**Background**

After knee surgery many patients need the joint moved slowly for hours a day, on the ward and then at home. We are a specialist maker of rehabilitation equipment and sell through dealers, who rent the machines out, clean them between patients and repair them. We need a portable continuous passive motion machine for the knee. It lies on the bed, carries one leg, left or right, and bends and straightens it.

**Goals**

- Move the knee from -10 degrees (overstretched) to 120 degrees of flexion.
- Fit thighs of 320 to 450 mm and lower legs of 380 to 580 mm.
- Carry the leg of a 135 kg patient: 10 kg on the calf, 12 kg on the thigh.
- Reach an average of 120 degrees a minute over a full stroke.
- Let the foot be set 35 degrees down to 25 degrees up, and turned 25 degrees either way.
- Hold the leg if the power fails. The patient's stop must work within 0.5 s, even if the controller hangs.
- Reverse when the patient resists.

**Constraints**

- 1,500 machines a year.
- At most 1,050 mm long and 380 mm wide when packed for carrying, and 14 kg with its controller. One nurse lifts it.
- Mains of 100 to 240 V by an IEC 60320 C13 cord; IEC 60601-1.
- No more than 45 dB(A) at 1 m, as patients sleep beside it.
- Surfaces that touch the leg are washed between patients. A spilt drink must not reach live parts.
- Works cost of 900 euros with the controller.
- Our shop machines, welds and assembles. Suppliers nearby cast, forge, stamp, spin, extrude, laser cut, bend, print, thermoform, mould plastics and rubber, plate, paint, sew and populate circuit boards.

---

**What the leg asks of the machine**

The calf weighs 100 N on the frame and the thigh 120 N. At 15 degrees of flexion, one more degree lifts both by about 1.9 mm. That is 220 N × 1.9 mm / 0.0175 rad = 24 N m at the knee. The worst places are the nearly straight leg, where a push along the bed has little leverage, and the longest settings, where the foot hangs far out.

**1. Push the foot end and let the knee rise**

A motor at the knee would have to give those 24 N m from a gearbox hung beside the leg, adding width and weight to the moving frame. Instead a carriage in the base pushes the foot end of the calf frame towards the hip. The motor stays in the base and needs only 0.6 N m at its gearbox's output.

**2. Keep the base short of the patient's hip**

The simplest thigh frame would pivot at the patient's own hip. With a 340 mm thigh that point lies about 130 mm past the present base, which would grow from 910 to about 1,055 mm and lie under the buttock. So lower links run from the calf frame to a pivot on the base, and a plate on each side steers the upper thigh tube from them. Calf tube, thigh tube, plate and lower link form a four-bar, which keeps the thigh tube aimed at the hip.

**3. Screw, gearbox and thrust**

- The nearly straight leg needs an estimated 430 N, still to be tested. A 16 × 5 ball screw at 90% gives 0.6 N m × 2π / 0.005 m × 0.9 = 679 N. A plain screw at 35% would give 264 N and fail.
- A ball screw runs back under load, so the gearbox is a self-locking 40:1 worm. It holds the leg without a brake, which also saves cost.
- At 110 rpm the carriage moves 9.2 mm/s. The longest stroke from -10 to 120 degrees is 495 mm, so the average is 144 degrees a minute.
- Needle bearings carry the screw's ends, and needle thrust bearings take its push.
- Leverage on the knee grows as it bends. Comparators on the knee sensor step the thrust limit from 690 N to 440 N at 30 degrees and 200 N at 60.

**4. One rail as backbone and guide**

A folded tray would need separate guides. An extruded 6063 rail, 88 × 64 mm, has the pads' grooves, screw ports and nut channels in its section. Over all thigh settings the carriage travels 581 mm; with its 80 mm pads that makes 661 mm, so the rail is 680 mm. The yoke's pivot is 49 mm above the screw. The nut rocks on two cushioned screws, so that the HDPE pads take that moment. Rubber flaps close the slot, and the carriage's wedge-ended fin parts them.

**5. Leg frame of telescoping steel tube**

Outer tubes are 17.5 × 1.3 mm and inner ones 14.3 × 1.5 mm, with 0.6 mm of play. Knobs clamp each length, and snap buttons stop it at its long end. If a wrong leg length is entered, the foot can meet the base with an estimated 400 N, and the tubes should bear 1.5 times that. With the calf fully out, the ankle is 266 mm beyond the outer tubes. The foot unit's two inner tubes are normalised 25CrMo4, ordered to yield at 460 N/mm² or more, and bear 460 × 175 mm³ × 2 / 266 = 605 N on the foot; S355 would yield at 467 N. The calf's outer tubes are loaded most at the yoke's weld, 309 mm from the ankle. S235 would yield there at 235 × 248 mm³ × 2 / 309 = 377 N, so they are of the same 25CrMo4 and bear 738 N.

The knee's hinge heads are investment cast, because neck, stop tooth, jaw and spigot sit on one small body, four to a machine. Their stops meet at -12 and 123 degrees.

**6. What touches the patient**

Calf, thigh and foot lie in moulded TPU shells that wipe clean. Webbing hangs the leg shells from the tubes; its clips grip harder as the load grows. The ankle clamps anywhere from 40 degrees down to 30 up, and the foot turns 30 degrees each way.

**7. Spills, mains and stop**

- Walls inside the rear cover lead water from the rail's notch to four drains. A bulkhead shields the supply.
- A bought medical supply gives 12 V. Supply and motor plugs are of different families, so they can't be swapped.
- The controller is a bought 7-inch tablet, cheaper at this volume than a handset of our own. The drive has power only while the tablet keeps pulsing a monostable. Its stop key, a hung program or a pulled plug drops the relay within 0.2 s.
- A hand-held button, on a cord that branches from the tablet's lead, opens the relay's circuit directly, so the patient can stop the machine even if the screen doesn't answer. The relay holds itself and picks up only by the start key, so the drive stays off when the button is let go.
- The knee sensor's coiled lead is clipped to a post at the base's edge, outside the yoke's sweep.

**Making**

- Covers, pod and holder: ABS, moulded; the covers' outer walls have 2 degrees of draft.
- Frames: tube sawn or bent, TIG welded in jigs, then chromed. The pivot holes of knee and yoke are reamed in line after welding.
- Lugs, plates, brackets and casings: laser cut, and bent where needed.
- Pins, bushes and forks: turned.
- Nut carrier: extruded, then milled.
- Bought: ball screw, gear motor, coupling, bearings, composite bushes, supply, inlet, sockets, sensor, knobs, snap buttons, tablet, hand-held stop button.

**Assembly and service**

1. Build nut, carrier and pads on the screw; slide them into the rail with the slot strips; close both ends with the bearing supports.
2. Bolt the rail to the casings; add brackets, motor, inlet, supply and board.
3. Add posts and handles; close the covers from below.
4. Build the leg frame, with its sensor, on the bench. Set it on the carriage's axle and the hip saddles, and cap these.
5. Slide in the foot unit; hang the shells; plug in the leads.

For service, the foot unit slides out once its knobs are slackened and its snap buttons pressed, and the shells unclip without tools.

**Check against the brief**

Besides the open tests and questions, these matters still hold up the release: the yoke, the welds at yoke and ankle, the pads' friction, the works cost and our shop's hours have to be worked out, and long legs would need a linkage that isn't in the model that follows.

| Target | Verdict |
|---|---|
| -10 to 120 degrees for all legs | Missed for long legs. Thigh 385 with lower leg 465 reaches 120 with the foot square or 17 degrees down, about 102 at 40 down. The longest leg reaches about 66 with the foot square and 60 at 40 down, as heel and holder come down to the base. To reach 120 with the foot square, its heel would have to be about 125 mm higher. Lifting the whole leg frame that far would more than triple the moment on the carriage's pads and aim the thigh tubes 125 mm above the patient's hip, so it would take a new linkage that lifts the foot end alone. Question to the buyer: is that wanted, or may long legs stop short? |
| Thigh 320 to 450, lower leg 380 to 580 mm | Met as settings: 340 - 20 to 340 + 110 mm, and 416 - 36 to 416 + 164 mm |
| 135 kg patient | 679 N against an estimated 430 N; to be tested. Whether the 430 N covers the pads' friction under the yoke's moment has to be worked out first |
| 120 degrees a minute | Met by calculation: 144 at the longest stroke |
| Foot settings: 35 down, 25 up, 25 each way | Met: 40 down, 30 up, 30 each way |
| Holds without power | Self-locking worm; to be tested |
| Stop in 0.5 s | 0.2 s by design, from the tablet's stop key or the hand-held button; to be tested. With the key alone, the tablet would have to lie within the patient's reach and its screen would have to answer |
| Reverses on resistance | Sensed from motor current; to be tested |
| 1,050 × 380 mm | Met: about 910 × 333 over pod and knobs |
| 14 kg | Met: about 12.4 kg with the tablet, by estimate |
| Mains, IEC 60601-1 | Inlet and supply suit; the whole machine is to be tested |
| 45 dB(A) | To be tested; a foam pad lies under the gearbox |
| Washing and spills | Shells wipe clean, but the fabric straps over the foot have to be taken out and laundered; the drains are to be tested |
| 900 euros | Not costed; that has to be done before release. The tablet, the worm in place of a brake, and the bent-tube frames serve it |
| Left or right leg | Met: but for the sensor pod outside the frame and a dimple in each leg shell, frame and shells are alike on both sides of the middle, and the foot turns 30 degrees each way |
| Hours of motion a day | Not shown; gear motor, screw, pads and flaps need an endurance run |
| 1,500 machines a year | Not shown; our shop's hours per machine have to be worked out |

Weak spots, all still open:

- The two lengths and two foot angles are typed in, not sensed, so each session starts with a slow proving stroke. The buyer has to say whether that will do; if not, the telescopes and foot joints need sensors.
- If an entry is wrong, the foot can meet the base with about 400 N. The tubes bear 605 N, 1.5 times the load, but with only 1% to spare, so the 400 N has to be measured. The yoke and the welds at yoke and ankle still have to be worked out for 600 N.
- The patient's ankle lies about 50 mm above the machine's ankle axis. To line them up, the foot bracket's pivot would have to move; may it stay, is another question to the buyer.

design.py (build123d, millimetres) builds the pieces and their assembly, and ends with product, the parts list, where each made piece names the folder of its shop programs. Its other words: bodies: what moves as one, the first standing still; joins: how the copies of a body hold; joints: a tree, each at 0 in the pose drawn; stops: copies that meet at the end of a range; loops: pins that close a linkage; couples: gears, screws, belts and cables; followers: pushed along until they touch; springs: their two ends; cables: drawn only; order: each copy with the way it comes from, and how far; show: about six seconds of the product at work; beside: lies by the product; bends: pressed aside as the other moves; carries: the load of its use; yearly: how many are made in a year; spec: the ratings, loads, sizes and flows of such a product; drives: what moves each axis; tools: tool points with their payload; unit: two parts of one bought reducer or screw. Part 1 of 4:

FILE: design.py
"""Knee continuous passive motion machine. x runs from foot to hip, the sensor pod is on the -y side."""
import functools
from math import acos, asin, atan2, copysign, cos, degrees, dist, hypot, radians, sin, sqrt, tan

from build123d import *


SIDES = (-1, 1)
UP = (Align.CENTER, Align.CENTER, Align.MIN)
DOWN = (Align.CENTER, Align.CENTER, Align.MAX)
CLEAR = {2.5: 2.9, 3: 3.4, 4: 4.5, 5: 5.5, 6: 6.6}  # clearance holes
CLINCH_HOLE, CLINCH_D, CLINCH_H = 5.4, 7.9, 2  # M4 self-clinching nut

# Stock
TUBE_D, TUBE_WALL, YOKE_WALL = 17.462, 1.3, 1.4  # the telescopes have 0.6 of play, 0.1 at the tubes' limits
INNER_D, INNER_WALL = 14.287, 1.5
PLATE_T, SHEET_T, PANEL_T = 3.04, 1.9, 1.52
BEND_R = 2
ROD_D = 12.7

# Casings and covers
PAD_T, CASING_T = 3, 4.76
DECK = PAD_T + CASING_T
CASING_LIP = 4
PAD_INSET, PAD_HOLE = 2, 12
COVER_TOP, COVER_WALL, COVER_DRAFT, COVER_EDGE = 78, 2.5, 2, 11
FRONT_PLAN = dict(wall=(-182, 110), side=(-325, 140), corner=(-470, 136), end=-432, radii=(15, 16))
REAR_PLAN = dict(wall=(192, 124), side=(290, 115), corner=(399, 64), end=406, radii=(15, 26))
FRONT_CROWN, REAR_CROWN = 600, 800
NOTCH_W, FRONT_NOTCH, REAR_NOTCH, NOTCH_EDGE, RAIL_GAP = 58, -333, 305, 2.5, 0.6
GRIP_GAP_W, GRIP_GAP_H, GRIP_GAP_BACK = 150, 24, -405  # hand hold in the front face
EAR_X, EAR_L, EAR_W, EAR_R = 400, 92, 230, 32  # mostly under the thigh shell
FRONT_BOSSES = [(x, s * y) for x, y in ((-425, 108), (-240, 96)) for s in SIDES]
REAR_BOSSES = [(324, -85), (302, 58), (388, 34), (205, 60)]
COVER_BOSS_D, INSERT_D, INSERT_L, FRONT_PILLAR, REAR_PILLAR, PILLAR_STUD = 10, 6, 10, 45, 50, 8
PARTITION_T, PARTITION_DRAFT, GUTTER_Y, BULKHEAD_X = 1.2, 0.5, 46.3, 216.5  # walls inside the covers
DRAINS, DRAIN_D = [(x, s * 40) for x in (235, 305) for s in SIDES], 6  # under the rail's heels

# Rail, about the screw's axis
RAIL_W, RAIL_BELOW, RAIL_ABOVE, RAIL_WALL = 88, 29, 35, 2.5
RAIL_SHOULDER, RAIL_HEEL = 22, 8
RAIL_FRONT, RAIL_REAR = -372, 308
RAIL_L = RAIL_REAR - RAIL_FRONT
SCREW_Z = DECK + RAIL_BELOW
SLOT_W, STRIP_Z, STRIP_T, BEAD_Y, BEAD_D = 20, 32.4, 1.6, 15, 3.2
FLAP_T, FLAP_BEND, FLAP = 1, 0.8, [(12, 0), (9, 0), (6, -3.5), (0.5, 2.2)]  # the strip's pleated flap, from its root to the middle
GUIDE_H, GUIDE_Y = 14, 30
CHANNEL_Y, CHANNEL_W, CHANNEL_H = 24, 10.4, 5.2
PORTS = [(s * y, z) for y, z in ((35, 22), (37, -21)) for s in SIDES]
PORT_DEPTH = 16
FRONT_NUTS, REAR_NUTS = [(-340, -CHANNEL_Y), (-205, CHANNEL_Y)], [(x, s * CHANNEL_Y) for x in (212, 290) for s in SIDES]

# Drive
SCREW_D, LEAD, JOURNAL_D = 16, 5, 8
NUT_D, NUT_L, FLANGE_D, FLANGE_T, FLANGE_FLATS, NUT_PCD = 28, 50, 48, 10, 40, 38
NUT_BOLTS = [(s * NUT_PCD / 2, 0) for s in SIDES]  # the nut rocks on these two, so that the sliding pads alone take the yoke's moment
NUT_ROOM, CUSHION_D, CUSHION_T, SHOULDER_D, SHOULDER_THREAD = 29.6, 9, 1, 5, 8
SHOULDER_L = FLANGE_T + 2 * CUSHION_T
THRUST_D, THRUST_WASHER, THRUST_CAGE = 21, 2.75, 2
THRUST_L = 2 * THRUST_WASHER + THRUST_CAGE
END_PLAY = 0.2  # at each end: the rail is sawn to 0.3
NEEDLE_BORE, NEEDLE_D, NEEDLE_L, RING_L = 12, 16, 10, 10.5
NEEDLE_SEAT = NEEDLE_D - 0.04  # for a drawn cup in light alloy
SUPPORT_T, SEAT_L, SEAT_LIP_D = 11, 10.1, 13
CARRIER_L, CARRIER_W, CARRIER_LOW, CARRIER_HIGH, CARRIER_TAP, CARRIER_DRILL = 56, 52, 18.5, 21, 10, 14
WING_T, WING_Y, PRONG_L, PRONG_Y = 8, 38, 18, 27  # the wings run on past the nut's flange
WING_L = CARRIER_L + PRONG_L
FIN_T, FIN_L, FIN_R, FIN_AT, FIN_FOOT = 8, 38, 10, 6, 24
FIN_NECK, NECK_FROM, NECK_TO, FIN_TIP, FIN_WEDGE = 5, 29, 39, 0.8, 18  # both ends of the fin are wedges that part the flaps
SLIDER_L, SLIDER_Y, SLIDER_PLAY = WING_L + 6, 28, 0.35
AXLE_D, AXLE_L, AXLE_PRESS = 12, 32, 0.04  # knurled where it sits in the fin
STOP_D, STOP_BORE, STOP_L = 34, 22, 10
COUPLING_X, COUPLING_D, HUB_L, JAW_L = RAIL_REAR + SUPPORT_T + 1, 20, 10, 10
MOTOR_X, GEARBOX_L, GEARBOX_W, PILOT_D, MOTOR_D, MOTOR_L = 355, 32, 38, 22, 32, 42
WORM_OFF = 16  # module 0.6, 40 teeth, worm 8 across
MOTOR_BOLTS = [(s * 14, z) for s in SIDES for z in (-14, 26)]
MOTOR_SHAFT, SHAFT_FLAT = 15, 3.5
WALL_W, WALL_H, FLOOR_L, RIB_Y, RIB_WAIST, RIB_TAIL = 42, 62, 44, 25, 26, 16  # motor bracket
TAB_X, TAB_Y, TAB_H = RAIL_REAR + SUPPORT_T - MOTOR_X, 43, 30
TAB_SCREWS = [(s * 38, e * 8) for s in SIDES for e in SIDES]
MOTOR_FEET = [(x, s * 13) for x in (12, 38) for s in SIDES]
SOUND_PAD = (26, 16, 10)  # free height: the gearbox presses it

# Electrics
STANDOFF_D, STANDOFF_L = 4.2, 14
BOARD_Z = PAD_T + STANDOFF_L
SUPPLY_AT, SUPPLY_SIZE, SUPPLY_HOLES = (258, 76), (76.2, 50.8), (69.9, 44.5)
BOARD_AT, BOARD_SIZE, BOARD_HOLES, BOARD_T = (267, -76), (92, 56), (84, 48), 1.6
INLET_AT, INLET_TURN, INLET_Z = (346, 87), -115, 23
INLET_BRACKET = dict(width=68, foot=22, height=43, t=PANEL_T, feet=[(14, -20), (14, 20)])
SOCKET_AT, SOCKET_HOLE = (196.6, -65), 12.2  # the cover's wall backs the bracket
SOCKET_Z, SENSOR_SOCKET_Z, PLUG_L, LEAD_D = 18, 40, 36, 3.8
SOCKET_BRACKET = dict(width=28, foot=24, height=51, t=PANEL_T, feet=[(17, -8), (17, 8)])
EARTH_AT, BOND_AT, EARTH_WASHER_T, TAG_T = (333, 36), (0, 24), 0.5, 0.8  # on the rear casing, on the bearing support
LEAD_POST, LEAD_POST_L, LEAD_LUG_R, LEAD_LUG_ROOT = (192, -133), 32, 9, ((208, -109), 17)  # holds the coiled lead outside the yoke's sweep
COIL_D, COIL_CLIP_W, COIL_CLIP_T, COIL_CLIP_OFF, COIL_CLIP_TURN = 13, 12, 1.4, 14.5, 50

# Handles
HANDLE_D, HANDLE_WALL, HANDLE_R = 15.875, 1.5, 660
HANDLE_AT = (5, 121, 45)
HANDLE_ARC, HANDLE_POST = 36.6, 17.5  # degrees: whole arc, middle to post
GRIP_D, GRIP_ARC, GRIP_OFF = 25, 17.6, 1.6  # degrees; the grip lies a little towards the foot
POST_L = HANDLE_AT[2] - HANDLE_D / 2 - DECK
POST_X, POST_Y = HANDLE_R * sin(radians(HANDLE_POST)), HANDLE_R * (1 - cos(radians(HANDLE_POST)))
FRONT_POSTS, REAR_POSTS = ([(HANDLE_AT[0] + e * POST_X, s * (HANDLE_AT[1] - POST_Y)) for s in SIDES] for e in SIDES)
HANDLE_GATE_Y, HANDLE_GATE_W, GATE_DRAFT = 93.5, 19, 1
POST_W, POST_OFF = 19.05, (1.5, 3)  # each post fills the cover's gate under its handle
CORE_D, CORE_L = 12.5, 16  # fills the handle under its screw

# Leg frame
FRAME_Y = 125
KNEE_X, KNEE_Z = 245, 205
THIGH_TILT, LINK_TILT, FOOT_TILT = 15, 13, 17
KNEE_RANGE, KNEE_STOPS, THIGH_TRAVEL = (-10, 120), (-12, 123), (-20, 110)  # thigh 320 to 450
HEAD_D, HEAD_GAP, NECK_GAP, NECK_TOP, NECK_D, HEAD_FACE = 26, 0.75, 1.2, 9, 22, 11.5
COLLAR_FROM, COLLAR_TO, SPIGOT_TO, SPIGOT_D = 16.5, 21, 31, 14.5
HEAD_BORE, BORE_LEAD, RECESS_D, RECESS_Z, KNEE_WASHER_D = 12, 0.8, 19, 8, 24
LINER_T, KNEE_BUSH, LINK_BUSH = 1, dict(length=9, flange=18), dict(length=4, flange=12)  # wrapped bushes, ISO 3547
JAW_IN, JAW_OUT, JAW_HALF, TOOTH_R, TOOTH_LAND = 13.6, 19, 6, 18, 6  # the knee's stops
JAW_ANGLE = (180 - KNEE_STOPS[1]) / 2
PIN_D, PIN_HEAD_D, PIN_HEAD_L, KNURL_L, KEY_W, KEY_DEPTH = 10, 15.5, 3, 7, 2.4, 2.4
PIN_TAP, PIN_DRILL, PIN_PLAY, KNEE_SCREW_L = 10, 12.5, 0.08, 8
PIN_L = 2 * RECESS_Z + LINER_T + PIN_PLAY  # so close that the faces, not the bore, bear the sling's inward pull
CALF_L, CALF_KNOB = 276, 265  # from the knee
THIGH_L, THIGH_PIVOT = 184, 167
BOSS_TOP = 18  # from the tube's axis
YOKE_WELD, YOKE_DROP, YOKE_ANGLE, YOKE_R = 233, 100, 29, 40
YOKE_RUN = YOKE_DROP / tan(radians(YOKE_ANGLE))
YOKE_LUG, LUG_R = 19.5, 9
LINK_BACK, LINK_DROP, LINK_LUG_R, LINK_LUG_W, CLEVIS_D = 110, 20, 7.5, 20, 6
LINK_KNEE, LINK_OFFSET, LINK_R = 44, 34, 35  # the lower link's bend, from its pivot
LINK_PIVOT, LINK_KNOB, LINK_L = 160, 222, 236
FORK_L, FORK_SLOT, FORK_DEPTH, FORK_SPIGOT = 17, 4.4, 13, 8
HIP_REACH, HIP_DIP, HIP_FLAT, HIP_R, HIP_ARM = 315, 41, 48, 30, 232
BUTTON_D, BUTTON_HOLE, CATCH_HOLE, LINK_CATCH = 5, 5.3, CLEAR[6], 205  # snap buttons end the telescopes' travel
BUSH_D, BUSH_BORE, BUSH_L, BUSH_FLANGE_D, BUSH_FLANGE_T, BUSH_PLAY = 10, 6.2, 4, 14, 1.5, 0.4
PLATE_BIG, PLATE_SMALL, PLATE_OUTER, PLATE_INNER = 17, 8, 31, 15
BLOCK_L, BLOCK_W, BLOCK_Y, BLOCK_BOLTS, CAP_H, BLOCK_PLAY = 34, 18, 30, 24, 12, 0.2

# Foot; u runs from the ankle axis towards the toes
ANKLE_BACK, SLIDE_L, SLIDE_TIP = 378, 310.5, 9
END_D, END_CAP = 11, 3
CALF_TRAVEL, ANKLE_RANGE, FOOT_TURN = (-36, 164), (-30, 40), 30
DISC_R, CLAMP_R, CLAMP_ANGLE, FRICTION_T, SPACER_L = 30, 22, 160, 1.5, 18
DISC_Y = FRAME_Y - INNER_D / 2 - PLATE_T
ARM_Y = DISC_Y - FRICTION_T
SOLE, SHELL_T, STRAP_T, NYLON_T = 38, 5, 1.5, 1.6
WEB_BACK = SOLE + SHELL_T + STRAP_T + SHEET_T + NYLON_T + PLATE_T
FACET, BRACKET_R, WEB_CORNER, ANKLE_BUSH_L = 15, 6, 16, 5
ARM_R, ARM_LOW, ARM_HIGH = 29, -8, 38
FOOT_PIVOT, TURN_R, TONGUE_W, TONGUE_TOP = 55, 38, 90, 108
FOOT_PLATE_FROM, FOOT_PLATE_TO = 0, 215
TRAY_R, TRAY_H, TRAY_FROM, TRAY_TO, TRAY_CORNER = 56.5, 16, -10, 155, 6  # the plate's flanges, from the heel's centre
HEEL_STRAP_U, TOE_STRAP_U, EYE_L, EYE_H, EYE_IN = 70, 142, 42, 7, 3
ARCH_W, ARCH_FOOT, ARCH_TOP = 104, 168, 16  # clears the rail
PEGS, PEG_D = (22, 200), 8
HOLDER_POSTS, HOLDER_POST_D, HOLDER_POST_L = [(-30, 154), (30, 154), (0, 185)], 7.1, 12
HOLDER_W, HOLDER_D, HOLDER_FROM, HOLDER_L, HOLDER_WALL, HOLDER_MOUTH, HOLDER_DRAFT = 143, 26.5, 131, 78, 3, 119, 0.5
HEEL_R, HEEL_U, TOE_W, TOE_U, TOE_TIP, TOE_CORNER = 54, 40, 157, 238, 247, 7
FOOT_LEAN = degrees(atan2(TOE_W / 2 - HEEL_R, TOE_U - HEEL_U))
FOOT_WALL, FOOT_FLARE, FOOT_EDGE = 7, 6, 2
FOOT_RIM = [(-27, 50), (25, 45), (95, 29), (160, 22), (215, 20), (255, 15)]  # u, height of the wall

# Leg shells and straps; along the tubes from the knee
SHELL_W, SHELL_FLANGE, SHELL_DROP, SHELL_SAG = 216, 20, 15, 27
SHELL_CREASE, SHELL_EDGE, DIMPLE_D = 4, 1.5, 8
CALF_SHELL = dict(ends=(-249, -50), scoops=(0, 34), straps=(-214, -107), dimple=-180)
THIGH_SHELL = dict(ends=(14, 164), scoops=(38, 0), straps=(80, 142), dimple=40)
STRAP_W, STRAP_IN, STRAP_TAB, STRAP_SLOT = 25, 27, 9, (27, 4)
CALF_TAIL, THIGH_TAIL, FOOT_STRAP_W = 125, 100, 38
CLIP_CHEEK, CLIP_W, CLIP_BRIDGE, CLIP_MOUTH, CLIP_LOW, CLIP_WING = 3, 28, 20, 16.5, 8.5, 23
LOAD_BAR, LOCK_BAR, CLIP_BAR_D, CLIP_BAR_L = (-16.9, 3.7), (-14.2, -2.1), 4, 32  # the ladder lock's steel pins under the strap

# Sensor pod; x, z from the knee
POD_Y, POD_WALL, POD_DRAFT, POD_H, POD_LOBE_H, POD_BLEND = 138, 2, 4, 37, 27, 2
POD_BODY, POD_LOBE = (((0, 0), 23), ((3, -12), 19.5)), (((-12, 0), 18), ((-41, 0), 13))
POD_SCREWS, POD_BOSS = [(4, -22), (-44.5, 0)], 33
POD_BOSS_L, DOWEL_D, DOWEL_L, DOWEL_DEPTH = 19.05, 3, 8, 5.2  # two dowels put the mount on the knee's axis
POD_DOWELS = [(e * 6.2, 0) for e in SIDES]
DRIVE_KEY_T, TONGUE_H, KEY_PLAY, KEY_FLOAT, POT_SHAFT_D = 4.5, 2, 0.03, 0.2, 6  # an Oldham disc between pin and sensor
POD_SEAT = FRAME_Y + BOSS_TOP + PLATE_T - POD_Y
LEAD_OFF, LEAD_UP = 8.5, LEAD_D / 2 + 1  # the lead's clamp, from the mount's screw and face
POT_PILOT, POT_FLANGE, POT_FLANGE_T, POT_L, POT_CLEAT_R = 19.05, 22.2, 1.6, 19, 12.5  # 7/8 inch servo mount

TABLET_AT, TABLET_TURN, CASE_SIZE, TABLET_SIZE = (190, -216), 3, (206, 134, 16), (187, 109, 9)
TABLET_Z = CASE_SIZE[2] - TABLET_SIZE[2] - 2
USB_X, USB_Y, USB_Z, USB_D, USB_L = CASE_SIZE[0] / 2 - 2, 22, 9, 4, 6
HAND_STOP_AT, HAND_STOP_TURN, HAND_STOP_SIZE = (390, -235), -90, (70, 26, 20)  # the patient's stop button, on the bed


def polar(r, angle, centre=(0, 0)):
    return (centre[0] + r * cos(radians(angle)), centre[1] + r * sin(radians(angle)))


def turned(point, angle, centre=(0, 0)):
    return polar(hypot(*point), degrees(atan2(point[1], point[0])) + angle, centre)


# Pivots, as x and z
KNEE = (KNEE_X, KNEE_Z)
LINK = (KNEE_X - LINK_BACK, KNEE_Z - LINK_DROP)
YOKE = (KNEE_X - YOKE_WELD - YOKE_RUN, KNEE_Z - YOKE_DROP - YOKE_LUG)
HIP = turned((HIP_REACH, -LINK_OFFSET - HIP_DIP), -LINK_TILT, LINK)
PLATE_LOW = turned((LINK_PIVOT, -LINK_OFFSET), -LINK_TILT, LINK)
PLATE_HIGH = polar(THIGH_PIVOT, -THIGH_TILT, KNEE)
ANKLE = (KNEE_X - ANKLE_BACK, KNEE_Z)
PLATE_L = dist(PLATE_LOW, PLATE_HIGH)
PLATE_TILT = degrees(atan2(PLATE_HIGH[1] - PLATE_LOW[1], PLATE_HIGH[0] - PLATE_LOW[0]))
LINK_BEND = degrees(atan2(LINK_OFFSET, LINK_KNEE))
FIN_TOP = YOKE[1] - SCREW_Z
CARRIER_X = YOKE[0] - FIN_AT
SADDLE_H = HIP[1] - DECK
BLOCK_HOLES = [(HIP[0] + e * BLOCK_BOLTS / 2, s * BLOCK_Y) for s in SIDES for e in SIDES]
ARM_CLAMP = polar(CLAMP_R, CLAMP_ANGLE - FOOT_TILT)  # towards the knee, towards the toes
TURN_STUD = (0, FOOT_PIVOT + TURN_R)
CATCH_PLAY = (CATCH_HOLE - BUTTON_HOLE) / 2
HIP_BUTTON = LINK_CATCH - HIP_REACH - THIGH_TRAVEL[1] + CATCH_PLAY  # from the hip's axis
SLIDE_BUTTON = ANKLE_BACK + CALF_TRAVEL[1] - CALF_KNOB - CATCH_PLAY  # from the ankle's


def grid(centre, pitch):
    return [(centre[0] + a * pitch[0] / 2, centre[1] + b * pitch[1] / 2) for a in SIDES for b in SIDES]


BOARD_POSTS = grid(SUPPLY_AT, SUPPLY_HOLES) + grid(BOARD_AT, BOARD_HOLES)
BRACKET_FEET = [(MOTOR_X + x, y) for x, y in MOTOR_FEET] + [turned(p, turn, at) for bracket, turn, at in ((INLET_BRACKET, INLET_TURN, INLET_AT), (SOCKET_BRACKET, 0, SOCKET_AT)) for p in bracket["feet"]]
FRONT_SCREWS = FRONT_NUTS + FRONT_POSTS + FRONT_BOSSES
REAR_SCREWS = REAR_NUTS + REAR_POSTS + REAR_BOSSES + BLOCK_HOLES


# ---------------------------------------------------------------- shared sketches

def belt(big, small):
    """Two circles and their common tangents."""
    (a, ra), (b, rb) = big, small
    way, spread = degrees(atan2(b[1] - a[1], b[0] - a[0])), degrees(acos((ra - rb) / dist(a, b)))
    with BuildSketch() as shape:
        with BuildLine():
            ThreePointArc(polar(ra, way + spread, a), polar(ra, way + 180, a), polar(ra, way - spread, a))
            ThreePointArc(polar(rb, way + spread, b), polar(rb, way, b), polar(rb, way - spread, b))
            for s in SIDES:
                Line(polar(ra, way + s * spread, a), polar(rb, way + s * spread, b))
        make_face()
    return shape.sketch


def arc_slot(centre, r, start, end, width):
    with BuildSketch() as slot:
        with BuildLine(mode=Mode.PRIVATE) as path:
            CenterArc(centre, r, start, end - start)
        SlotArc(path.edges()[0], width)
    return slot.sketch


def drafted(sketch, z, height, angle):
    """The sketch raised from z, its walls leaning in."""
    with BuildPart() as block:
        with BuildSketch(Plane.XY.offset(z)):
            add(sketch)
        extrude(amount=height, dir=(0, 0, 1))
        draft([f for f in block.faces() if abs(f.normal_at().Z) < 0.5], Plane.XY.offset(z), angle)
    return block.part


def cover_plan(wall, side, corner, end, radii, grow=0):
    """A straight wall at the rail, two bowed sides and a bowed end, which is hollow at the front."""
    way = 1 if end > wall[0] else -1
    flank, tip = (Edge.make_three_point_arc(*points) for points in ((wall, side, corner), (corner, (end, 0), (corner[0], -corner[1]))))
    hollow = way * (corner[0] - end) > 0
    with BuildSketch() as plan:
        with Locations(((wall[0] + corner[0] + way * (20 - grow)) / 2, 0)):
            Rectangle(abs(corner[0] - wall[0]) + 20 + grow, 400)
        for s in SIDES:
            with Locations((flank.arc_center.X, s * flank.arc_center.Y)):
                Circle(flank.radius + grow, mode=Mode.INTERSECT)
        with Locations(Pos(tip.arc_center) * Rot(0, 0, 90)):
            Circle(tip.radius + (-grow if hollow else grow), mode=Mode.SUBTRACT if hollow else Mode.INTERSECT)
        for x, radius in zip((wall[0], corner[0]), radii):
            fillet([v for v in plan.vertices() if abs(v.X - x) < 10], radius + grow)
    return plan.sketch


def rail_outline(grow=0):
    with BuildSketch() as outline:
        with Locations((0, (RAIL_ABOVE - RAIL_BELOW) / 2)):
            Rectangle(RAIL_W + 2 * grow, RAIL_ABOVE + RAIL_BELOW + 2 * grow)
        fillet(outline.vertices().group_by(Axis.Y)[-1], RAIL_SHOULDER + grow)
        fillet(outline.vertices().group_by(Axis.Y)[0], RAIL_HEEL + grow)
    return outline.sketch


def sleeve(d, bore, length, edge=0):
    with BuildPart() as ring:
        Cylinder(d / 2, length, align=UP)
        if edge:
            chamfer(ring.edges().filter_by(GeomType.CIRCLE), edge)
        Cylinder(bore / 2, length, align=UP, mode=Mode.SUBTRACT)
    return ring.part


def revolved(profile):
    """A round piece about z from its radii and heights."""
    with BuildPart() as piece:
        with BuildSketch(Plane.XZ):
            Polygon(*profile, align=None)
        revolve(axis=Axis.Z)
    return piece.part


def bent_tube(points, radius, d, wall):
    with BuildPart() as tube:
        with BuildLine() as path:
            FilletPolyline(*points, radius=radius)
        with BuildSketch(Plane(points[0], z_dir=Vector(points[1]) - Vector(points[0]))):
            Circle(d / 2)
            Circle(d / 2 - wall, mode=Mode.SUBTRACT)
        sweep(path=path.wire())
    return tube.part


# ---------------------------------------------------------------- base

def front_casing_plan(grow):
    with BuildSketch() as plan:
        add(cover_plan(**FRONT_PLAN, grow=grow))
        with Locations((GRIP_GAP_BACK + CASING_LIP - grow - 50, 0)):
            RectangleRounded(100, GRIP_GAP_W + 2 * (CASING_LIP - grow), 15, mode=Mode.SUBTRACT)
    return plan.sketch


def rear_casing_plan(grow):
    with BuildSketch() as plan:
        add(cover_plan(**REAR_PLAN, grow=grow))
        with Locations((EAR_X, 0)):
            RectangleRounded(EAR_L + 2 * (grow - CASING_LIP), EAR_W + 2 * (grow - CASING_LIP), EAR_R)
    return plan.sketch


def make_front_casing():
    with BuildPart() as casing:
        with BuildSketch():
            add(front_casing_plan(CASING_LIP))
            with Locations(FRONT_SCREWS):
                Circle(CLEAR[5] / 2, mode=Mode.SUBTRACT)
        extrude(amount=CASING_T, dir=(0, 0, 1))
    return casing.part


def make_rear_casing():
    with BuildPart() as casing:
        with BuildSketch():
            add(rear_casing_plan(CASING_LIP))
            add(belt(LEAD_LUG_ROOT, (LEAD_POST, LEAD_LUG_R)))
            for places, d in ((REAR_SCREWS + [LEAD_POST], CLEAR[5]), (DRAINS, DRAIN_D), (BOARD_POSTS, STANDOFF_D), (BRACKET_FEET + [EARTH_AT], 4)):
                with Locations(places):
                    Circle(d / 2, mode=Mode.SUBTRACT)
        extrude(amount=CASING_T, dir=(0, 0, 1))
    return casing.part


def anti_slip_pad(plan, screws):
    with BuildPart() as pad:
        with BuildSketch():
            add(plan)
            with Locations(screws):
                Circle(PAD_HOLE / 2, mode=Mode.SUBTRACT)
        extrude(amount=PAD_T, dir=(0, 0, 1))
    return pad.part


def make_front_pad():
    return anti_slip_pad(front_casing_plan(CASING_LIP - PAD_INSET), FRONT_SCREWS)


def make_rear_pad():
    return anti_slip_pad(rear_casing_plan(CASING_LIP - PAD_INSET), REAR_SCREWS + DRAINS)


def cover_body(plan, crown, inset=0):
    """A cover's outer form, or the room inside it."""
    with BuildPart() as body:
        add(drafted(cover_plan(**plan, grow=-inset), DECK, COVER_TOP, COVER_DRAFT))
        with Locations((0, 0, COVER_TOP - crown)):
            Cylinder(crown - inset, 1000, rotation=(0, 90, 0), mode=Mode.INTERSECT)
        fillet(body.faces().sort_by(Axis.Z)[-1].edges(), COVER_EDGE - inset)
    return body.part


def notched_body(plan, crown, notch_end):
    """The outer form with the round-edged notch over the rail's slot."""
    wall_x = plan["wall"][0]
    with BuildPart() as body:
        add(cover_body(plan, crown))
        with BuildSketch(Plane.XY.offset(SCREW_Z + RAIL_ABOVE - 15)):
            with Locations((wall_x, 0)):
                SlotOverall(2 * abs(notch_end - wall_x), NOTCH_W)
        extrude(amount=30, taper=-1, mode=Mode.SUBTRACT)
        fillet(body.edges(Select.NEW).filter_by(lambda e: e.center().Z > SCREW_Z + RAIL_ABOVE), NOTCH_EDGE)
    return body.part


def gate(plane, width, height, radius, depth):
    """An opening in a cover's wall, open below and drafted."""
    lean = (height + 2) * tan(radians(GATE_DRAFT))
    with BuildPart() as opening:
        with BuildSketch(plane) as shape:
            Polygon((-width / 2 - lean, -2), (width / 2 + lean, -2), (width / 2, height), (-width / 2, height), align=None)
            fillet(shape.vertices().group_by(Axis.Y)[-1], radius)
        extrude(amount=depth, both=True)
    return opening.part


def wall_plane(x, y, turn=0):
    return Plane((x, y, DECK), x_dir=(*polar(1, turn + 90), 0), z_dir=(*polar(1, turn), 0))


def cover(plan, crown, notch_end, bosses, pillar, gates, partitions):
    wall_x = plan["wall"][0]
    inward = 1 if notch_end > wall_x else -1
    with BuildPart() as room:
        add(cover_body(plan, crown, COVER_WALL))
        with BuildSketch(Plane.XY.offset(SCREW_Z + RAIL_ABOVE + RAIL_GAP)):  # the notch's lip, turned down to the rail
            with Locations((wall_x, 0)):
                SlotOverall(2 * (abs(notch_end - wall_x) + COVER_WALL), NOTCH_W + 2 * COVER_WALL)
        extrude(amount=10, taper=-COVER_DRAFT, mode=Mode.SUBTRACT)
        with Locations([(x, y, DECK + pillar) for x, y in bosses]):
            Cone(COVER_BOSS_D / 2, COVER_BOSS_D / 2 + 0.6, 30, align=UP, mode=Mode.SUBTRACT)
    with BuildPart() as walls:
        add([drafted(face, DECK, COVER_TOP, -PARTITION_DRAFT) for face in partitions.faces()])
        add(cover_body(plan, crown, COVER_WALL / 2), mode=Mode.INTERSECT)
    with BuildPart() as shell:
        add(notched_body(plan, crown, notch_end))
        add(room.part, mode=Mode.SUBTRACT)
        for x, y in bosses:  # cored for heat-set inserts
            roof = COVER_TOP - crown + sqrt(crown ** 2 - (abs(y) + 3) ** 2) - COVER_WALL - DECK - pillar
            with Locations((x, y, DECK + pillar)):
                add(revolved([(0, 0), (INSERT_D / 2, 0), (INSERT_D / 2, INSERT_L), (INSERT_D / 2 - 0.2, roof), (0, roof)]), mode=Mode.SUBTRACT)
        add(gate(wall_plane(wall_x, 0), RAIL_W + 1, RAIL_ABOVE + RAIL_BELOW + RAIL_GAP, RAIL_SHOULDER, 20), mode=Mode.SUBTRACT)
        for s in SIDES:
            add(gate(wall_plane(wall_x - inward * 2, s * HANDLE_GATE_Y), HANDLE_GATE_W, HANDLE_AT[2] - DECK + HANDLE_GATE_W / 2, HANDLE_GATE_W / 2 - 0.5, 9), mode=Mode.SUBTRACT)
        add(gates, mode=Mode.SUBTRACT)
        add(walls.part)
    return shell.part


@functools.cache
def make_front_cover():
    back, side = GRIP_GAP_BACK + COVER_WALL, GRIP_GAP_W / 2 + COVER_WALL
    hand_hold = folded([(FRONT_PLAN["corner"][0], -side), (back, -side), (back, side), (FRONT_PLAN["corner"][0], side)], PARTITION_T, 15)
    return cover(FRONT_PLAN, FRONT_CROWN, FRONT_NOTCH, FRONT_BOSSES, FRONT_PILLAR, [gate(wall_plane(FRONT_PLAN["end"], 0), GRIP_GAP_W, GRIP_GAP_H, 5, 25)], hand_hold)


@functools.cache
def make_rear_cover():
    """What is spilt on the rail runs down between two walls to the casing's drains; a bulkhead shuts the mains side off from the handle's gate."""
    with BuildSketch() as partitions:
        with Locations([(REAR_PLAN["wall"][0], s * GUTTER_Y) for s in SIDES]):
            Rectangle(RAIL_REAR + SUPPORT_T - REAR_PLAN["wall"][0], PARTITION_T, align=(Align.MIN, Align.CENTER))
        with Locations((BULKHEAD_X, GUTTER_Y)):
            Rectangle(PARTITION_T, REAR_PLAN["wall"][1] - GUTTER_Y, align=(Align.CENTER, Align.MIN))
    gates = [gate(wall_plane(*INLET_AT, INLET_TURN), 53, 40, 3, 14), gate(wall_plane(*SOCKET_AT), 19, SENSOR_SOCKET_Z + 9, 4, 8)]
    return cover(REAR_PLAN, REAR_CROWN, REAR_NOTCH, REAR_BOSSES, REAR_PILLAR, gates, partitions.sketch)


def rail_section():
    floor = -RAIL_BELOW + RAIL_WALL
    with BuildSketch() as room:
        add(rail_outline(-RAIL_WALL))
        for s in SIDES:
            with Locations([(s * (GUIDE_Y + 10), e * (GUIDE_H + RAIL_WALL) / 2) for e in SIDES]):
                Rectangle(20, RAIL_WALL, mode=Mode.SUBTRACT)  # guide ribs
            with Locations((s * CHANNEL_Y, floor)):
                Rectangle(CHANNEL_W + 4, 2 * (CHANNEL_H + 2), mode=Mode.SUBTRACT)
            with Locations((s * (BEAD_Y - 0.5), STRIP_Z)):
                Rectangle(9, 7.4, mode=Mode.SUBTRACT)
        with Locations(PORTS):
            Circle(4.8, mode=Mode.SUBTRACT)
        with Locations([(s * 37, -24.5) for s in SIDES]):
            Rectangle(12, 7, mode=Mode.SUBTRACT)
    with BuildSketch() as section:
        add(rail_outline())
        add(room.sketch, mode=Mode.SUBTRACT)
        with Locations((0, STRIP_Z)):
            Rectangle(SLOT_W, 12, mode=Mode.SUBTRACT)
            Rectangle(2 * BEAD_Y, STRIP_T + 0.3, mode=Mode.SUBTRACT)
        for s in SIDES:
            with Locations((s * BEAD_Y, STRIP_Z - 0.6)):
                Circle(BEAD_D / 2 + 0.15, mode=Mode.SUBTRACT)
            with Locations((s * CHANNEL_Y, floor + CHANNEL_H / 2)):
                Rectangle(CHANNEL_W, CHANNEL_H, mode=Mode.SUBTRACT)
            with Locations((s * CHANNEL_Y, floor)):
                Rectangle(CLEAR[5], 3 * RAIL_WALL, mode=Mode.SUBTRACT)
        with Locations(PORTS):
            Circle(2.1, mode=Mode.SUBTRACT)
    return section.sketch


def make_rail():
    with BuildPart() as rail:
        with BuildSketch(Plane.YZ):
            add(rail_section())
        extrude(amount=RAIL_L, dir=(1, 0, 0))
        with BuildSketch(Plane.YZ, Plane.YZ.offset(RAIL_L)):
            with Locations(PORTS):
                Circle(2.5)
        extrude(amount=PORT_DEPTH, both=True, mode=Mode.SUBTRACT)
    return rail.part


def strip_section():
    """The two flaps meet in a ridge, and fold aside at their pleats for the fin."""
    flap = folded(FLAP, FLAP_T, FLAP_BEND)
    with BuildSketch() as section:
        add(flap)
        with Locations(FLAP[-1]):
            Circle(FLAP_T / 2)
        with Locations((BEAD_Y, 0)):
            Rectangle(BEAD_Y - SLOT_W / 2, STRIP_T, align=(Align.MAX, Align.CENTER))
        with Locations((BEAD_Y, -0.6)):
            Circle(BEAD_D / 2)
    return section.sketch


def make_slot_strip():
    with BuildPart() as strip:
        with BuildSketch(Plane.YZ):
            add(strip_section())
        extrude(amount=RAIL_L / 2 - 0.2, both=True)
    return strip.part


def make_bearing_support():
    """The thrust face is on top: the needle bearing lies between a lip and the thrust washer."""
    with BuildPart() as support:
        with BuildSketch():
            add(rail_outline(-0.5))
            Circle(SEAT_LIP_D / 2, mode=Mode.SUBTRACT)
            with Locations(PORTS):
                Circle(CLEAR[5] / 2, mode=Mode.SUBTRACT)
            with Locations(*TAB_SCREWS, BOND_AT):
                Circle(2, mode=Mode.SUBTRACT)
        extrude(amount=SUPPORT_T)
        with Locations((0, 0, SUPPORT_T)):
            Cylinder(NEEDLE_SEAT / 2, SEAT_L, align=DOWN, mode=Mode.SUBTRACT)
        chamfer(support.edges().filter_by(GeomType.CIRCLE).filter_by(lambda e: abs(e.radius - NEEDLE_SEAT / 2) < 0.01).sort_by(Axis.Z)[-1], 0.4)
    return support.part


def make_flexion_stop():
    return sleeve(STOP_D, STOP_BORE, STOP_L)


def make_sound_pad():
    with BuildPart() as pad:
        with BuildSketch():
            RectangleRounded(*SOUND_PAD[:2], 3)
        extrude(amount=SOUND_PAD[2])
    return pad.part


def carrier_section():
    with BuildSketch() as section:
        with Locations((0, (CARRIER_HIGH - CARRIER_LOW) / 2)):
            RectangleRounded(CARRIER_W, CARRIER_HIGH + CARRIER_LOW, 3)
        RectangleRounded(2 * WING_Y, WING_T, 1)
        Rectangle(FIN_T, FIN_TOP + FIN_R + 1, align=(Align.CENTER, Align.MIN))
        with Locations([(s * (FIN_NECK / 2 + 2), (NECK_FROM + NECK_TO) / 2) for s in SIDES]):  # where the slot strips lie against it
            RectangleRounded(4, NECK_TO - NECK_FROM, 1.5, mode=Mode.SUBTRACT)
        Circle(NUT_ROOM / 2, mode=Mode.SUBTRACT)
    return section.sketch


def fin_outline():
    """The carrier seen from the side: a nose round the axle, on a long blade."""
    axle, drop = (FIN_AT, FIN_TOP), FIN_TOP - NECK_TO
    slope = degrees(acos(FIN_R / hypot(FIN_L / 2, drop)) - atan2(drop, FIN_L / 2))
    front, rear = FIN_AT - FIN_L / 2, FIN_AT + FIN_L / 2
    with BuildSketch() as side:
        Polygon((front, 0), (rear, 0), (rear, NECK_TO), polar(FIN_R, slope, axle), polar(FIN_R, 180 - slope, axle), (front, NECK_TO), align=None)
        with Locations(axle):
            Circle(FIN_R)
    return side.sketch


def fin_plan():
    """The fin's wedges, seen from above."""
    half = [(FIN_L / 2, FIN_TIP / 2), (0, FIN_TIP / 2 + FIN_L / 2 * tan(radians(FIN_WEDGE))), (-FIN_L / 2, FIN_TIP / 2)]
    with BuildSketch() as plan:
        Polygon(*[(FIN_AT + s * x, s * y) for s in SIDES for x, y in half], align=None)
    return plan.sketch


def make_nut_carrier():
    with BuildPart() as carrier:
        with BuildSketch(Plane.YZ.offset(CARRIER_L / 2)):
            add(carrier_section())
        extrude(amount=WING_L, dir=(-1, 0, 0))
        with Locations((-CARRIER_L / 2 - PRONG_L, 0, 0)):
            Box(2 * PRONG_L, 2 * PRONG_Y, 4 * FIN_TOP, mode=Mode.SUBTRACT)
        with BuildSketch(Plane.XZ):
            with Locations((0, FIN_FOOT)):
                Rectangle(2 * CARRIER_L, FIN_TOP, align=(Align.CENTER, Align.MIN))
            add(fin_outline(), mode=Mode.SUBTRACT)
            with Locations((FIN_AT, FIN_TOP)):
                Circle(AXLE_D / 2)
        extrude(amount=FIN_T, both=True, mode=Mode.SUBTRACT)
        with BuildSketch(Plane.XY.offset(FIN_FOOT)):
            Rectangle(2 * CARRIER_L, CARRIER_W)
            add(fin_plan(), mode=Mode.SUBTRACT)
        extrude(amount=FIN_TOP, mode=Mode.SUBTRACT)
        for d, depth in ((3.3, CARRIER_DRILL), (4, CARRIER_TAP)):
            with BuildSketch(Plane.YZ.offset(-CARRIER_L / 2)):
                with Locations(NUT_BOLTS):
                    Circle(d / 2)
            extrude(amount=depth, mode=Mode.SUBTRACT)
    return carrier.part


SLIDER_H = RAIL_W / 2 - RAIL_WALL - SLIDER_PLAY - SLIDER_Y


def slider_body():
    with BuildPart() as body:
        with BuildSketch():
            RectangleRounded(SLIDER_L, GUIDE_H - SLIDER_PLAY, 2)
        extrude(amount=SLIDER_H, taper=0.5)
    return body.part


def make_sliding_pad():
    with BuildPart() as pad:
        add(slider_body())
        with BuildSketch():
            Rectangle(WING_L + 0.5, WING_T + 0.35)
        extrude(amount=WING_Y - SLIDER_Y, taper=0.5, mode=Mode.SUBTRACT)
    return pad.part


AXLE = [(AXLE_D / 2 - 0.55, AXLE_L), (AXLE_D / 2 - 0.05, AXLE_L - 0.5), (AXLE_D / 2 - 0.05, (AXLE_L + FIN_T) / 2 + 1), ((AXLE_D + AXLE_PRESS) / 2, (AXLE_L + FIN_T) / 2), ((AXLE_D + AXLE_PRESS) / 2, 0)]


def make_yoke_axle():
    return revolved([(3, 0), (AXLE[-1][0] - 0.5, 0), (AXLE[-1][0], 0.5), *AXLE[-2::-1], (3, AXLE_L)])


def angle_bracket(width, foot, height, t, feet, windows):
    """The upright's outer face is x = 0; the foot lies along +x."""
    with BuildPart() as bracket:
        with BuildSketch(Plane.XZ) as side:
            Polygon((0, 0), (foot, 0), (foot, t), (t, t), (t, height), (0, height), align=None)
            fillet(side.vertices().sort_by_distance((0, 0, 0))[0], BEND_R + t)
            fillet(side.vertices().sort_by_distance((t, t, 0))[0], BEND_R)
        extrude(amount=width / 2, both=True)
        fillet(bracket.edges().filter_by(Axis.X).group_by(Axis.Z)[-1] + bracket.edges().filter_by(Axis.Z).group_by(Axis.X)[-1], 3)
        with Locations([(x, y, 0) for x, y in feet]):
            Cylinder(CLEAR[4] / 2, t, align=UP, mode=Mode.SUBTRACT)
        with BuildSketch(Plane.YZ):
            add(windows)
        extrude(amount=t, mode=Mode.SUBTRACT)
    return bracket.part


def motor_wall():
    """The motor bracket's upright, with the gearbox's pilot hole and those of four clinch nuts."""
    with BuildSketch() as wall:
        Rectangle(WALL_W, WALL_H, align=(Align.CENTER, Align.MIN))
        fillet(wall.vertices().group_by(Axis.Y)[-1], 4)
        with Locations((0, RAIL_BELOW)):
            Circle(PILOT_D / 2 + 0.1, mode=Mode.SUBTRACT)
            with Locations(MOTOR_BOLTS):
                Circle(CLINCH_HOLE / 2, mode=Mode.SUBTRACT)
    return wall.sketch


TAB_LOW, TAB_HIGH, TAB_ROOT = RAIL_BELOW - TAB_H / 2, RAIL_BELOW + TAB_H / 2, TAB_X + SHEET_T + BEND_R
RIB = [(TAB_ROOT, TAB_LOW), (TAB_ROOT + 8, TAB_LOW), (BEND_R, 6), (BEND_R, 0), (FLOOR_L, 0), (FLOOR_L, RIB_TAIL), (0, RIB_WAIST), (TAB_ROOT + 8, TAB_HIGH), (TAB_ROOT, TAB_HIGH)]


def folded(points, t=SHEET_T, radius=BEND_R):
    """The section of a sheet that is bent along these corners of its middle line."""
    with BuildSketch() as section:
        with BuildLine():
            FilletPolyline(*points, radius=radius + t / 2)
        trace(line_width=t)
    return section.sketch


def inlet_windows():
    with BuildSketch() as windows:
        with Locations((0, INLET_Z)):
            RectangleRounded(IEC_CUT_H, IEC_CUT_W, 1)  # IEC 60320 C14 module, snap-in
    return windows.sketch


def socket_windows():
    with BuildSketch() as windows:
        with Locations((0, SOCKET_Z), (0, SENSOR_SOCKET_Z)):  # GX12 sockets
            Circle(SOCKET_HOLE / 2)
    return windows.sketch


def make_motor_bracket():
    """Carries the motor from the bearing support; its ribs tie the casing's tail, where the hip pushes, to the rail. The motor's face is x = 0."""
    middle = SHEET_T / 2
    rib = RIB_Y + middle
    with BuildPart() as upright:
        with BuildSketch(Plane.XZ):
            add(folded([(-middle, WALL_H), (-middle, middle), (2 * BEND_R, middle)]))
        extrude(amount=WALL_W / 2, both=True)
        with BuildSketch(Plane.YZ):
            add(motor_wall())
        extrude(amount=FLOOR_L, both=True, mode=Mode.INTERSECT)
    with BuildPart() as bracket:
        with BuildSketch(Plane.YZ):
            add(folded([(-rib, WALL_H), (-rib, middle), (rib, middle), (rib, WALL_H)]))
        extrude(amount=FLOOR_L, both=True)
        with BuildSketch(Plane.XZ):
            Polygon(*RIB, align=None)
        extrude(amount=TAB_Y, both=True, mode=Mode.INTERSECT)
        with BuildSketch(Plane.XY.offset(RAIL_BELOW)):
            for s in SIDES:
                add(folded([(TAB_ROOT + 1, s * rib), (TAB_X + middle, s * rib), (TAB_X + middle, s * TAB_Y)]))
        extrude(amount=TAB_H / 2, both=True)
        fillet(bracket.edges().filter_by(Axis.X).filter_by(lambda e: abs(e.center().Y) > TAB_Y - 0.01), 3)
        add(upright.part)
        with BuildSketch(Plane.YZ.offset(TAB_X)):
            with Locations([(y, RAIL_BELOW + z) for y, z in TAB_SCREWS]):
                Circle(CLEAR[4] / 2)
        with BuildSketch():
            with Locations(MOTOR_FEET):
                Circle(CLEAR[4] / 2)
        extrude(amount=SHEET_T, mode=Mode.SUBTRACT)
    return bracket.part


def make_inlet_bracket():
    return angle_bracket(**INLET_BRACKET, windows=inlet_windows())


def make_socket_bracket():
    return angle_bracket(**SOCKET_BRACKET, windows=socket_windows())


def make_motor_board():
    with BuildPart() as board:
        with BuildSketch():
            Rectangle(*BOARD_SIZE)
            with GridLocations(*BOARD_HOLES, 2, 2):
                Circle(1.6, mode=Mode.SUBTRACT)
        extrude(amount=BOARD_T)
    return board.part


def bowed(d, bore, arc):
    """A tube on the handle's bow, its crown at the origin."""
    with BuildPart() as tube:
        with BuildSketch(Plane((*polar(HANDLE_R, 90 - arc / 2, (0, -HANDLE_R)), 0), x_dir=(0, 0, 1), z_dir=(*polar(1, 180 - arc / 2), 0))):
            Circle(d / 2)
            Circle(bore / 2, mode=Mode.SUBTRACT)
        revolve(axis=Axis((0, -HANDLE_R, 0), (0, 0, 1)), revolution_arc=arc)
    return tube.part


def make_handle():
    with BuildPart() as handle:
        add(bowed(HANDLE_D, HANDLE_D - 2 * HANDLE_WALL, HANDLE_ARC))
        with Locations([(e * POST_X, -POST_Y) for e in SIDES]):
            Cylinder(CLEAR[5] / 2, 2 * HANDLE_D, mode=Mode.SUBTRACT)
    return handle.part


def make_handle_core():
    with BuildPart() as core:
        Cylinder(CORE_D / 2, CORE_L)
        chamfer(core.edges().filter_by(GeomType.CIRCLE), 0.5)
        Cylinder(CLEAR[5] / 2, 2 * CORE_D, rotation=(0, 90, 0), mode=Mode.SUBTRACT)
    return core.part


def make_post():
    with BuildPart() as post:
        with Locations(POST_OFF):
            Box(POST_W, POST_W, POST_L)
        Cylinder(2.5, POST_L, mode=Mode.SUBTRACT)
    return post.part


def make_lead_post():
    return sleeve(ROD_D, 5, LEAD_POST_L, 0.4)


def hip_block(height, hole):
    """Half a plain bearing; the split is y = 0."""
    with BuildPart() as block:
        with BuildSketch() as face:
            Rectangle(BLOCK_L, height, align=(Align.CENTER, Align.MIN))
            fillet(face.vertices().group_by(Axis.Y)[-1], 2)
            Circle((INNER_D + BLOCK_PLAY) / 2, mode=Mode.SUBTRACT)
        extrude(amount=BLOCK_W / 2, both=True)
        with Locations([(e * BLOCK_BOLTS / 2, 0) for e in SIDES]):
            Cylinder(hole / 2, 3 * height, rotation=(90, 0, 0), mode=Mode.SUBTRACT)
    return block.part

def make_hip_saddle():
    return hip_block(SADDLE_H, 5)


def make_hip_cap():
    return hip_block(CAP_H, CLEAR[5])


# ---------------------------------------------------------------- leg frame

def straight_tube(d, wall, start, end):
    with BuildPart() as tube:
        with BuildSketch(Plane.YZ.offset(start)):
            Circle(d / 2)
            Circle(d / 2 - wall, mode=Mode.SUBTRACT)
        extrude(amount=end - start)
    return tube.part


CALF_HOLES = [(-CALF_KNOB, (0, 0, 1)), (-CALF_KNOB, (0, 1, 0)), (-POD_BOSS, (0, -1, 0))]  # knob, snap button, pod screw or drain


def make_calf_tube():
    """One tube serves both sides: a quarter turn swaps the holes of knob and snap button."""
    with BuildPart() as tube:
        add(straight_tube(TUBE_D, TUBE_WALL, -CALF_L, -COLLAR_TO))
        with Locations([Plane((x, 0, 0), z_dir=way) for x, way in CALF_HOLES]):
            Cylinder(CATCH_HOLE / 2, TUBE_D, align=UP, mode=Mode.SUBTRACT)
    return tube.part


def make_thigh_tube():
    return straight_tube(TUBE_D, TUBE_WALL, COLLAR_TO, THIGH_L)


def make_slide_tube():
    with BuildPart() as tube:
        add(straight_tube(INNER_D, INNER_WALL, -SLIDE_TIP, SLIDE_L))
        for x, d in ((0, CLEAR[6]), (SLIDE_BUTTON, BUTTON_HOLE)):
            with Locations((x, 0, 0)):
                Cylinder(d / 2, INNER_D, rotation=(90, 0, 0), align=UP, mode=Mode.SUBTRACT)
    return tube.part


SLIDE_END = [(0, SLIDE_TIP), (END_D / 2 - 0.5, SLIDE_TIP), (END_D / 2, SLIDE_TIP - 0.5), (END_D / 2, -SLIDE_TIP), (INNER_D / 2, -SLIDE_TIP), (INNER_D / 2, 0.8 - SLIDE_TIP - END_CAP), (INNER_D / 2 - 0.8, -SLIDE_TIP - END_CAP), (0, -SLIDE_TIP - END_CAP)]


def make_slide_end():
    """Closes the slide tube and takes the ankle screw."""
    with BuildPart() as end:
        add(revolved(SLIDE_END))
        Cylinder(3, 2 * INNER_D, rotation=(0, 90, 0), mode=Mode.SUBTRACT)
    return end.part


COPE_D, COPE_SHORT = 17.5, 2
YOKE_END = polar(hypot(YOKE_RUN, YOKE_DROP) - COPE_SHORT, YOKE_ANGLE)
YOKE_PATH = [(YOKE_END[0], -FRAME_Y, YOKE_END[1]), (0, -FRAME_Y, 0), (0, FRAME_Y, 0), (YOKE_END[0], FRAME_Y, YOKE_END[1])]


def make_yoke():
    with BuildPart() as yoke:
        add(bent_tube(YOKE_PATH, YOKE_R, TUBE_D, YOKE_WALL))
        with BuildSketch(Plane.YZ.offset(YOKE_RUN)):  # coped to the calf tubes
            with Locations([(s * FRAME_Y, YOKE_DROP) for s in SIDES]):
                Circle(COPE_D / 2)
        extrude(amount=60, both=True, mode=Mode.SUBTRACT)
    return yoke.part


LINK_PATH = [(*polar(FORK_L, -LINK_BEND), 0), (LINK_KNEE, -LINK_OFFSET, 0), (LINK_L, -LINK_OFFSET, 0)]


def make_lower_link():
    with BuildPart() as link:
        add(bent_tube(LINK_PATH, LINK_R, TUBE_D, TUBE_WALL))
        with Locations((LINK_KNOB, -LINK_OFFSET), (LINK_PIVOT, -LINK_OFFSET)):  # clear of the bosses' taps; through both walls, as one link serves both sides
            Cylinder(CLEAR[6] / 2, 2 * TUBE_D, mode=Mode.SUBTRACT)
        with Locations((LINK_CATCH, -LINK_OFFSET)):
            Cylinder(CATCH_HOLE / 2, TUBE_D, rotation=(90, 0, 0), align=UP, mode=Mode.SUBTRACT)
    return link.part


HIP_PATH = [(-HIP_ARM, -FRAME_Y, HIP_DIP), (0, -FRAME_Y, HIP_DIP), (0, -HIP_FLAT, 0), (0, HIP_FLAT, 0), (0, FRAME_Y, HIP_DIP), (-HIP_ARM, FRAME_Y, HIP_DIP)]


def make_hip_frame():
    with BuildPart() as frame:
        add(bent_tube(HIP_PATH, HIP_R, INNER_D, INNER_WALL))
        with Locations([(HIP_BUTTON, s * FRAME_Y, HIP_DIP) for s in SIDES]):
            Cylinder(BUTTON_HOLE / 2, INNER_D, align=DOWN, mode=Mode.SUBTRACT)
    return frame.part


def make_hinge_head():
    """The tube leaves along -x; the disc lies on +z."""
    face = KNEE_STOPS[0] - JAW_ANGLE
    with BuildPart() as head:
        for inner, low, high in ((RECESS_D / 2, NECK_GAP, NECK_TOP), (JAW_IN, -JAW_HALF, NECK_GAP)):  # neck and jaw: those of the two heads end flexion, flat on each other
            with BuildSketch(Plane.XY.offset(low)):
                Circle(JAW_OUT)
                Circle(inner, mode=Mode.SUBTRACT)
                Polygon((0, 0), *[polar(2 * JAW_OUT, 180 + s * JAW_ANGLE) for s in SIDES], align=None, mode=Mode.INTERSECT)
            extrude(amount=high - low)
        Cylinder(NECK_D / 2, 4 * JAW_OUT, rotation=(0, 90, 0), mode=Mode.INTERSECT)
        with BuildSketch(Plane.XY.offset(HEAD_GAP)):
            Circle(HEAD_D / 2)
        extrude(amount=HEAD_FACE - HEAD_GAP)
        chamfer(head.edges().sort_by(Axis.Z)[-1], 1)
        with BuildSketch(Plane.XY.offset(NECK_GAP)):  # the tooth ends extension, flat on the other head's jaw
            Polygon(polar(HEAD_D / 2 - 1, face - TOOTH_LAND - 50), polar(TOOTH_R, face - TOOTH_LAND), polar(TOOTH_R, face), polar(HEAD_D / 2 - 1, face), align=None)
        extrude(amount=JAW_HALF - NECK_GAP)
        with BuildSketch(Plane.YZ.offset(-COLLAR_TO)):
            Circle(TUBE_D / 2)
        extrude(amount=COLLAR_TO - COLLAR_FROM)
        with BuildSketch(Plane.YZ.offset(-SPIGOT_TO)):
            Circle(SPIGOT_D / 2)
        extrude(amount=SPIGOT_TO - COLLAR_TO)
        chamfer(head.faces().sort_by(Axis.X)[0].edges(), 0.8)
        with Locations((0, 0, HEAD_FACE)):
            CounterBoreHole(HEAD_BORE / 2, RECESS_D / 2, HEAD_FACE - RECESS_Z)
        chamfer(head.edges().filter_by(GeomType.CIRCLE).filter_by(lambda e: abs(e.radius - HEAD_BORE / 2) + abs(e.arc_center.Z - RECESS_Z) < 0.01), BORE_LEAD)
    return head.part


KNEE_PIN = [(PIN_D / 2 - 0.42, -PIN_L), (PIN_D / 2 - 0.02, 0.4 - PIN_L), (PIN_D / 2 - 0.02, -KNURL_L), (HEAD_BORE / 2 - 0.3, -KNURL_L), (HEAD_BORE / 2 + 0.02, 0.5 - KNURL_L), (HEAD_BORE / 2 + 0.02, 0), (PIN_HEAD_D / 2, 0)]


def make_knee_pin():
    with BuildPart() as pin:
        add(revolved([(0, -PIN_L), *KNEE_PIN, (PIN_HEAD_D / 2, PIN_HEAD_L), (0, PIN_HEAD_L)]))
        chamfer(pin.edges().sort_by(Axis.Z)[-1], 0.4)
        with Locations((0, 0, -PIN_L)):
            for d, depth in ((5, PIN_DRILL), (6, PIN_TAP)):
                Cylinder(d / 2, depth, align=UP, mode=Mode.SUBTRACT)
        with Locations((0, 0, PIN_HEAD_L)):  # takes the sensor's drive key
            Box(2 * PIN_HEAD_D, KEY_W, KEY_DEPTH, align=DOWN, mode=Mode.SUBTRACT)
    return pin.part


BOSS_FOOT = sqrt(COPE_D ** 2 - ROD_D ** 2) / 2


def make_boss():
    """Sits on a tube that runs along x through the origin."""
    with BuildPart() as boss:
        with Locations((0, 0, BOSS_FOOT)):
            Cylinder(ROD_D / 2, BOSS_TOP - BOSS_FOOT, align=UP)
        chamfer(boss.edges().sort_by(Axis.Z)[-1], 0.4)
        Cylinder(COPE_D / 2, 2 * ROD_D, rotation=(0, 90, 0), mode=Mode.SUBTRACT)
        Cylinder(3, BOSS_TOP, align=UP, mode=Mode.SUBTRACT)
    return boss.part


def make_pod_boss():
    """A saddle like the bosses, long enough for the mount's screw and dowels."""
    with BuildPart() as boss:
        with Locations((0, 0, BOSS_FOOT)):
            Box(POD_BOSS_L, ROD_D, BOSS_TOP - BOSS_FOOT, align=UP)
        Cylinder(COPE_D / 2, 2 * POD_BOSS_L, rotation=(0, 90, 0), mode=Mode.SUBTRACT)
        Cylinder(3, BOSS_TOP, align=UP, mode=Mode.SUBTRACT)
        with Locations([(*p, BOSS_TOP) for p in POD_DOWELS]):
            Hole(DOWEL_D / 2 - 0.01, DOWEL_DEPTH + 1.3)
    return boss.part


def make_drive_key():
    """Its tongue slides in the knee pin's slot, and the sensor's blade crosswise in its groove."""
    with BuildPart() as key:
        Cylinder(ROD_D / 2, TONGUE_H, align=DOWN)
        Box(2 * ROD_D, KEY_W - KEY_PLAY, TONGUE_H, align=DOWN, mode=Mode.INTERSECT)
        Cylinder(ROD_D / 2, DRIVE_KEY_T, align=UP)
        with Locations((0, 0, DRIVE_KEY_T)):
            Box(KEY_W, 2 * ROD_D, KEY_DEPTH, align=DOWN, mode=Mode.SUBTRACT)
    return key.part


FORK = [(0, TUBE_D / 2), (2.5, TUBE_D / 2), (TUBE_D / 2, 2.5), (TUBE_D / 2, -FORK_L), (SPIGOT_D / 2, -FORK_L), (SPIGOT_D / 2, -FORK_L - FORK_SPIGOT + 0.8), (SPIGOT_D / 2 - 0.8, -FORK_L - FORK_SPIGOT), (0, -FORK_L - FORK_SPIGOT)]


def make_link_fork():
    with BuildPart() as fork:
        with BuildSketch(Plane.XZ):
            with BuildLine():
                RadiusArc(FORK[1], FORK[2], TUBE_D / 2 - 2.5)
                Polyline(*FORK[2:], *FORK[:2])
            make_face()
        revolve(axis=Axis.Z)
        with Locations((0, 0, -FORK_DEPTH)):
            Box(2 * TUBE_D, FORK_SLOT, 2 * TUBE_D, align=UP, mode=Mode.SUBTRACT)
        Cylinder(CLEVIS_D / 2, 2 * TUBE_D, rotation=(90, 0, 0), mode=Mode.SUBTRACT)
    return fork.part


def make_link_lug():
    with BuildPart() as lug:
        with BuildSketch():
            add(belt(((0, LINK_DROP - TUBE_D / 2), LINK_LUG_W / 2), ((0, 0), LINK_LUG_R)))
            with Locations((0, LINK_DROP - TUBE_D / 2)):
                Rectangle(2 * LINK_LUG_W, LINK_LUG_W, align=(Align.CENTER, Align.MIN), mode=Mode.SUBTRACT)
            Circle(CLEVIS_D / 2 + LINER_T, mode=Mode.SUBTRACT)
        extrude(amount=PLATE_T, dir=(0, 0, 1))
    return lug.part


def make_yoke_lug():
    with BuildPart() as lug:
        with BuildSketch():
            Circle(LUG_R)
            Rectangle(2 * LUG_R, YOKE_LUG - 5.5, align=(Align.CENTER, Align.MIN))
            with Locations((0, YOKE_LUG)):
                Circle(COPE_D / 2, mode=Mode.SUBTRACT)
            Circle(BUSH_D / 2, mode=Mode.SUBTRACT)
        extrude(amount=PLATE_T)
    return lug.part


def make_curved_plate():
    tip = (PLATE_L, 0)
    with BuildPart() as plate:
        with BuildSketch():
            with BuildLine():
                ThreePointArc(polar(PLATE_BIG, 115), (0.42 * PLATE_L, PLATE_OUTER), polar(PLATE_SMALL, 55, tip))
                ThreePointArc(polar(PLATE_SMALL, 55, tip), polar(PLATE_SMALL, -30, tip), polar(PLATE_SMALL, -125, tip))
                ThreePointArc(polar(PLATE_SMALL, -125, tip), (0.6 * PLATE_L, PLATE_INNER), polar(PLATE_BIG, -50))
                ThreePointArc(polar(PLATE_BIG, -50), polar(PLATE_BIG, 200), polar(PLATE_BIG, 115))
            make_face()
            with Locations((0, 0), tip):
                Circle(BUSH_D / 2, mode=Mode.SUBTRACT)
        extrude(amount=PLATE_T, dir=(0, 0, 1))
    return plate.part


def bush_profile(length):
    bore, r, flange = BUSH_BORE / 2, BUSH_D / 2 - 0.05, BUSH_FLANGE_D / 2
    return [(bore, 0), (r - 0.3, 0), (r, 0.3), (r, length), (flange, length), (flange, length + BUSH_FLANGE_T), (bore, length + BUSH_FLANGE_T)]


def make_pivot_bush():
    return revolved(bush_profile(BUSH_L))


def make_ankle_bush():
    return revolved(bush_profile(ANKLE_BUSH_L))


# ---------------------------------------------------------------- foot

def make_ankle_disc():
    with BuildPart() as disc:
        with BuildSketch():
            Circle(DISC_R)
            Circle(CLEAR[6] / 2, mode=Mode.SUBTRACT)
            add(arc_slot((0, 0), CLAMP_R, *[CLAMP_ANGLE - FOOT_TILT + a for a in ANKLE_RANGE], 6.4), mode=Mode.SUBTRACT)
        extrude(amount=PLATE_T)
    return disc.part


def make_friction_disc():
    with BuildPart() as disc:
        with BuildSketch():
            Circle(DISC_R - 2)
            Circle(BUSH_D / 2 + 0.15, mode=Mode.SUBTRACT)
            with Locations((CLAMP_R, 0)):
                Circle(CLEAR[6] / 2, mode=Mode.SUBTRACT)
        extrude(amount=FRICTION_T)
    return disc.part
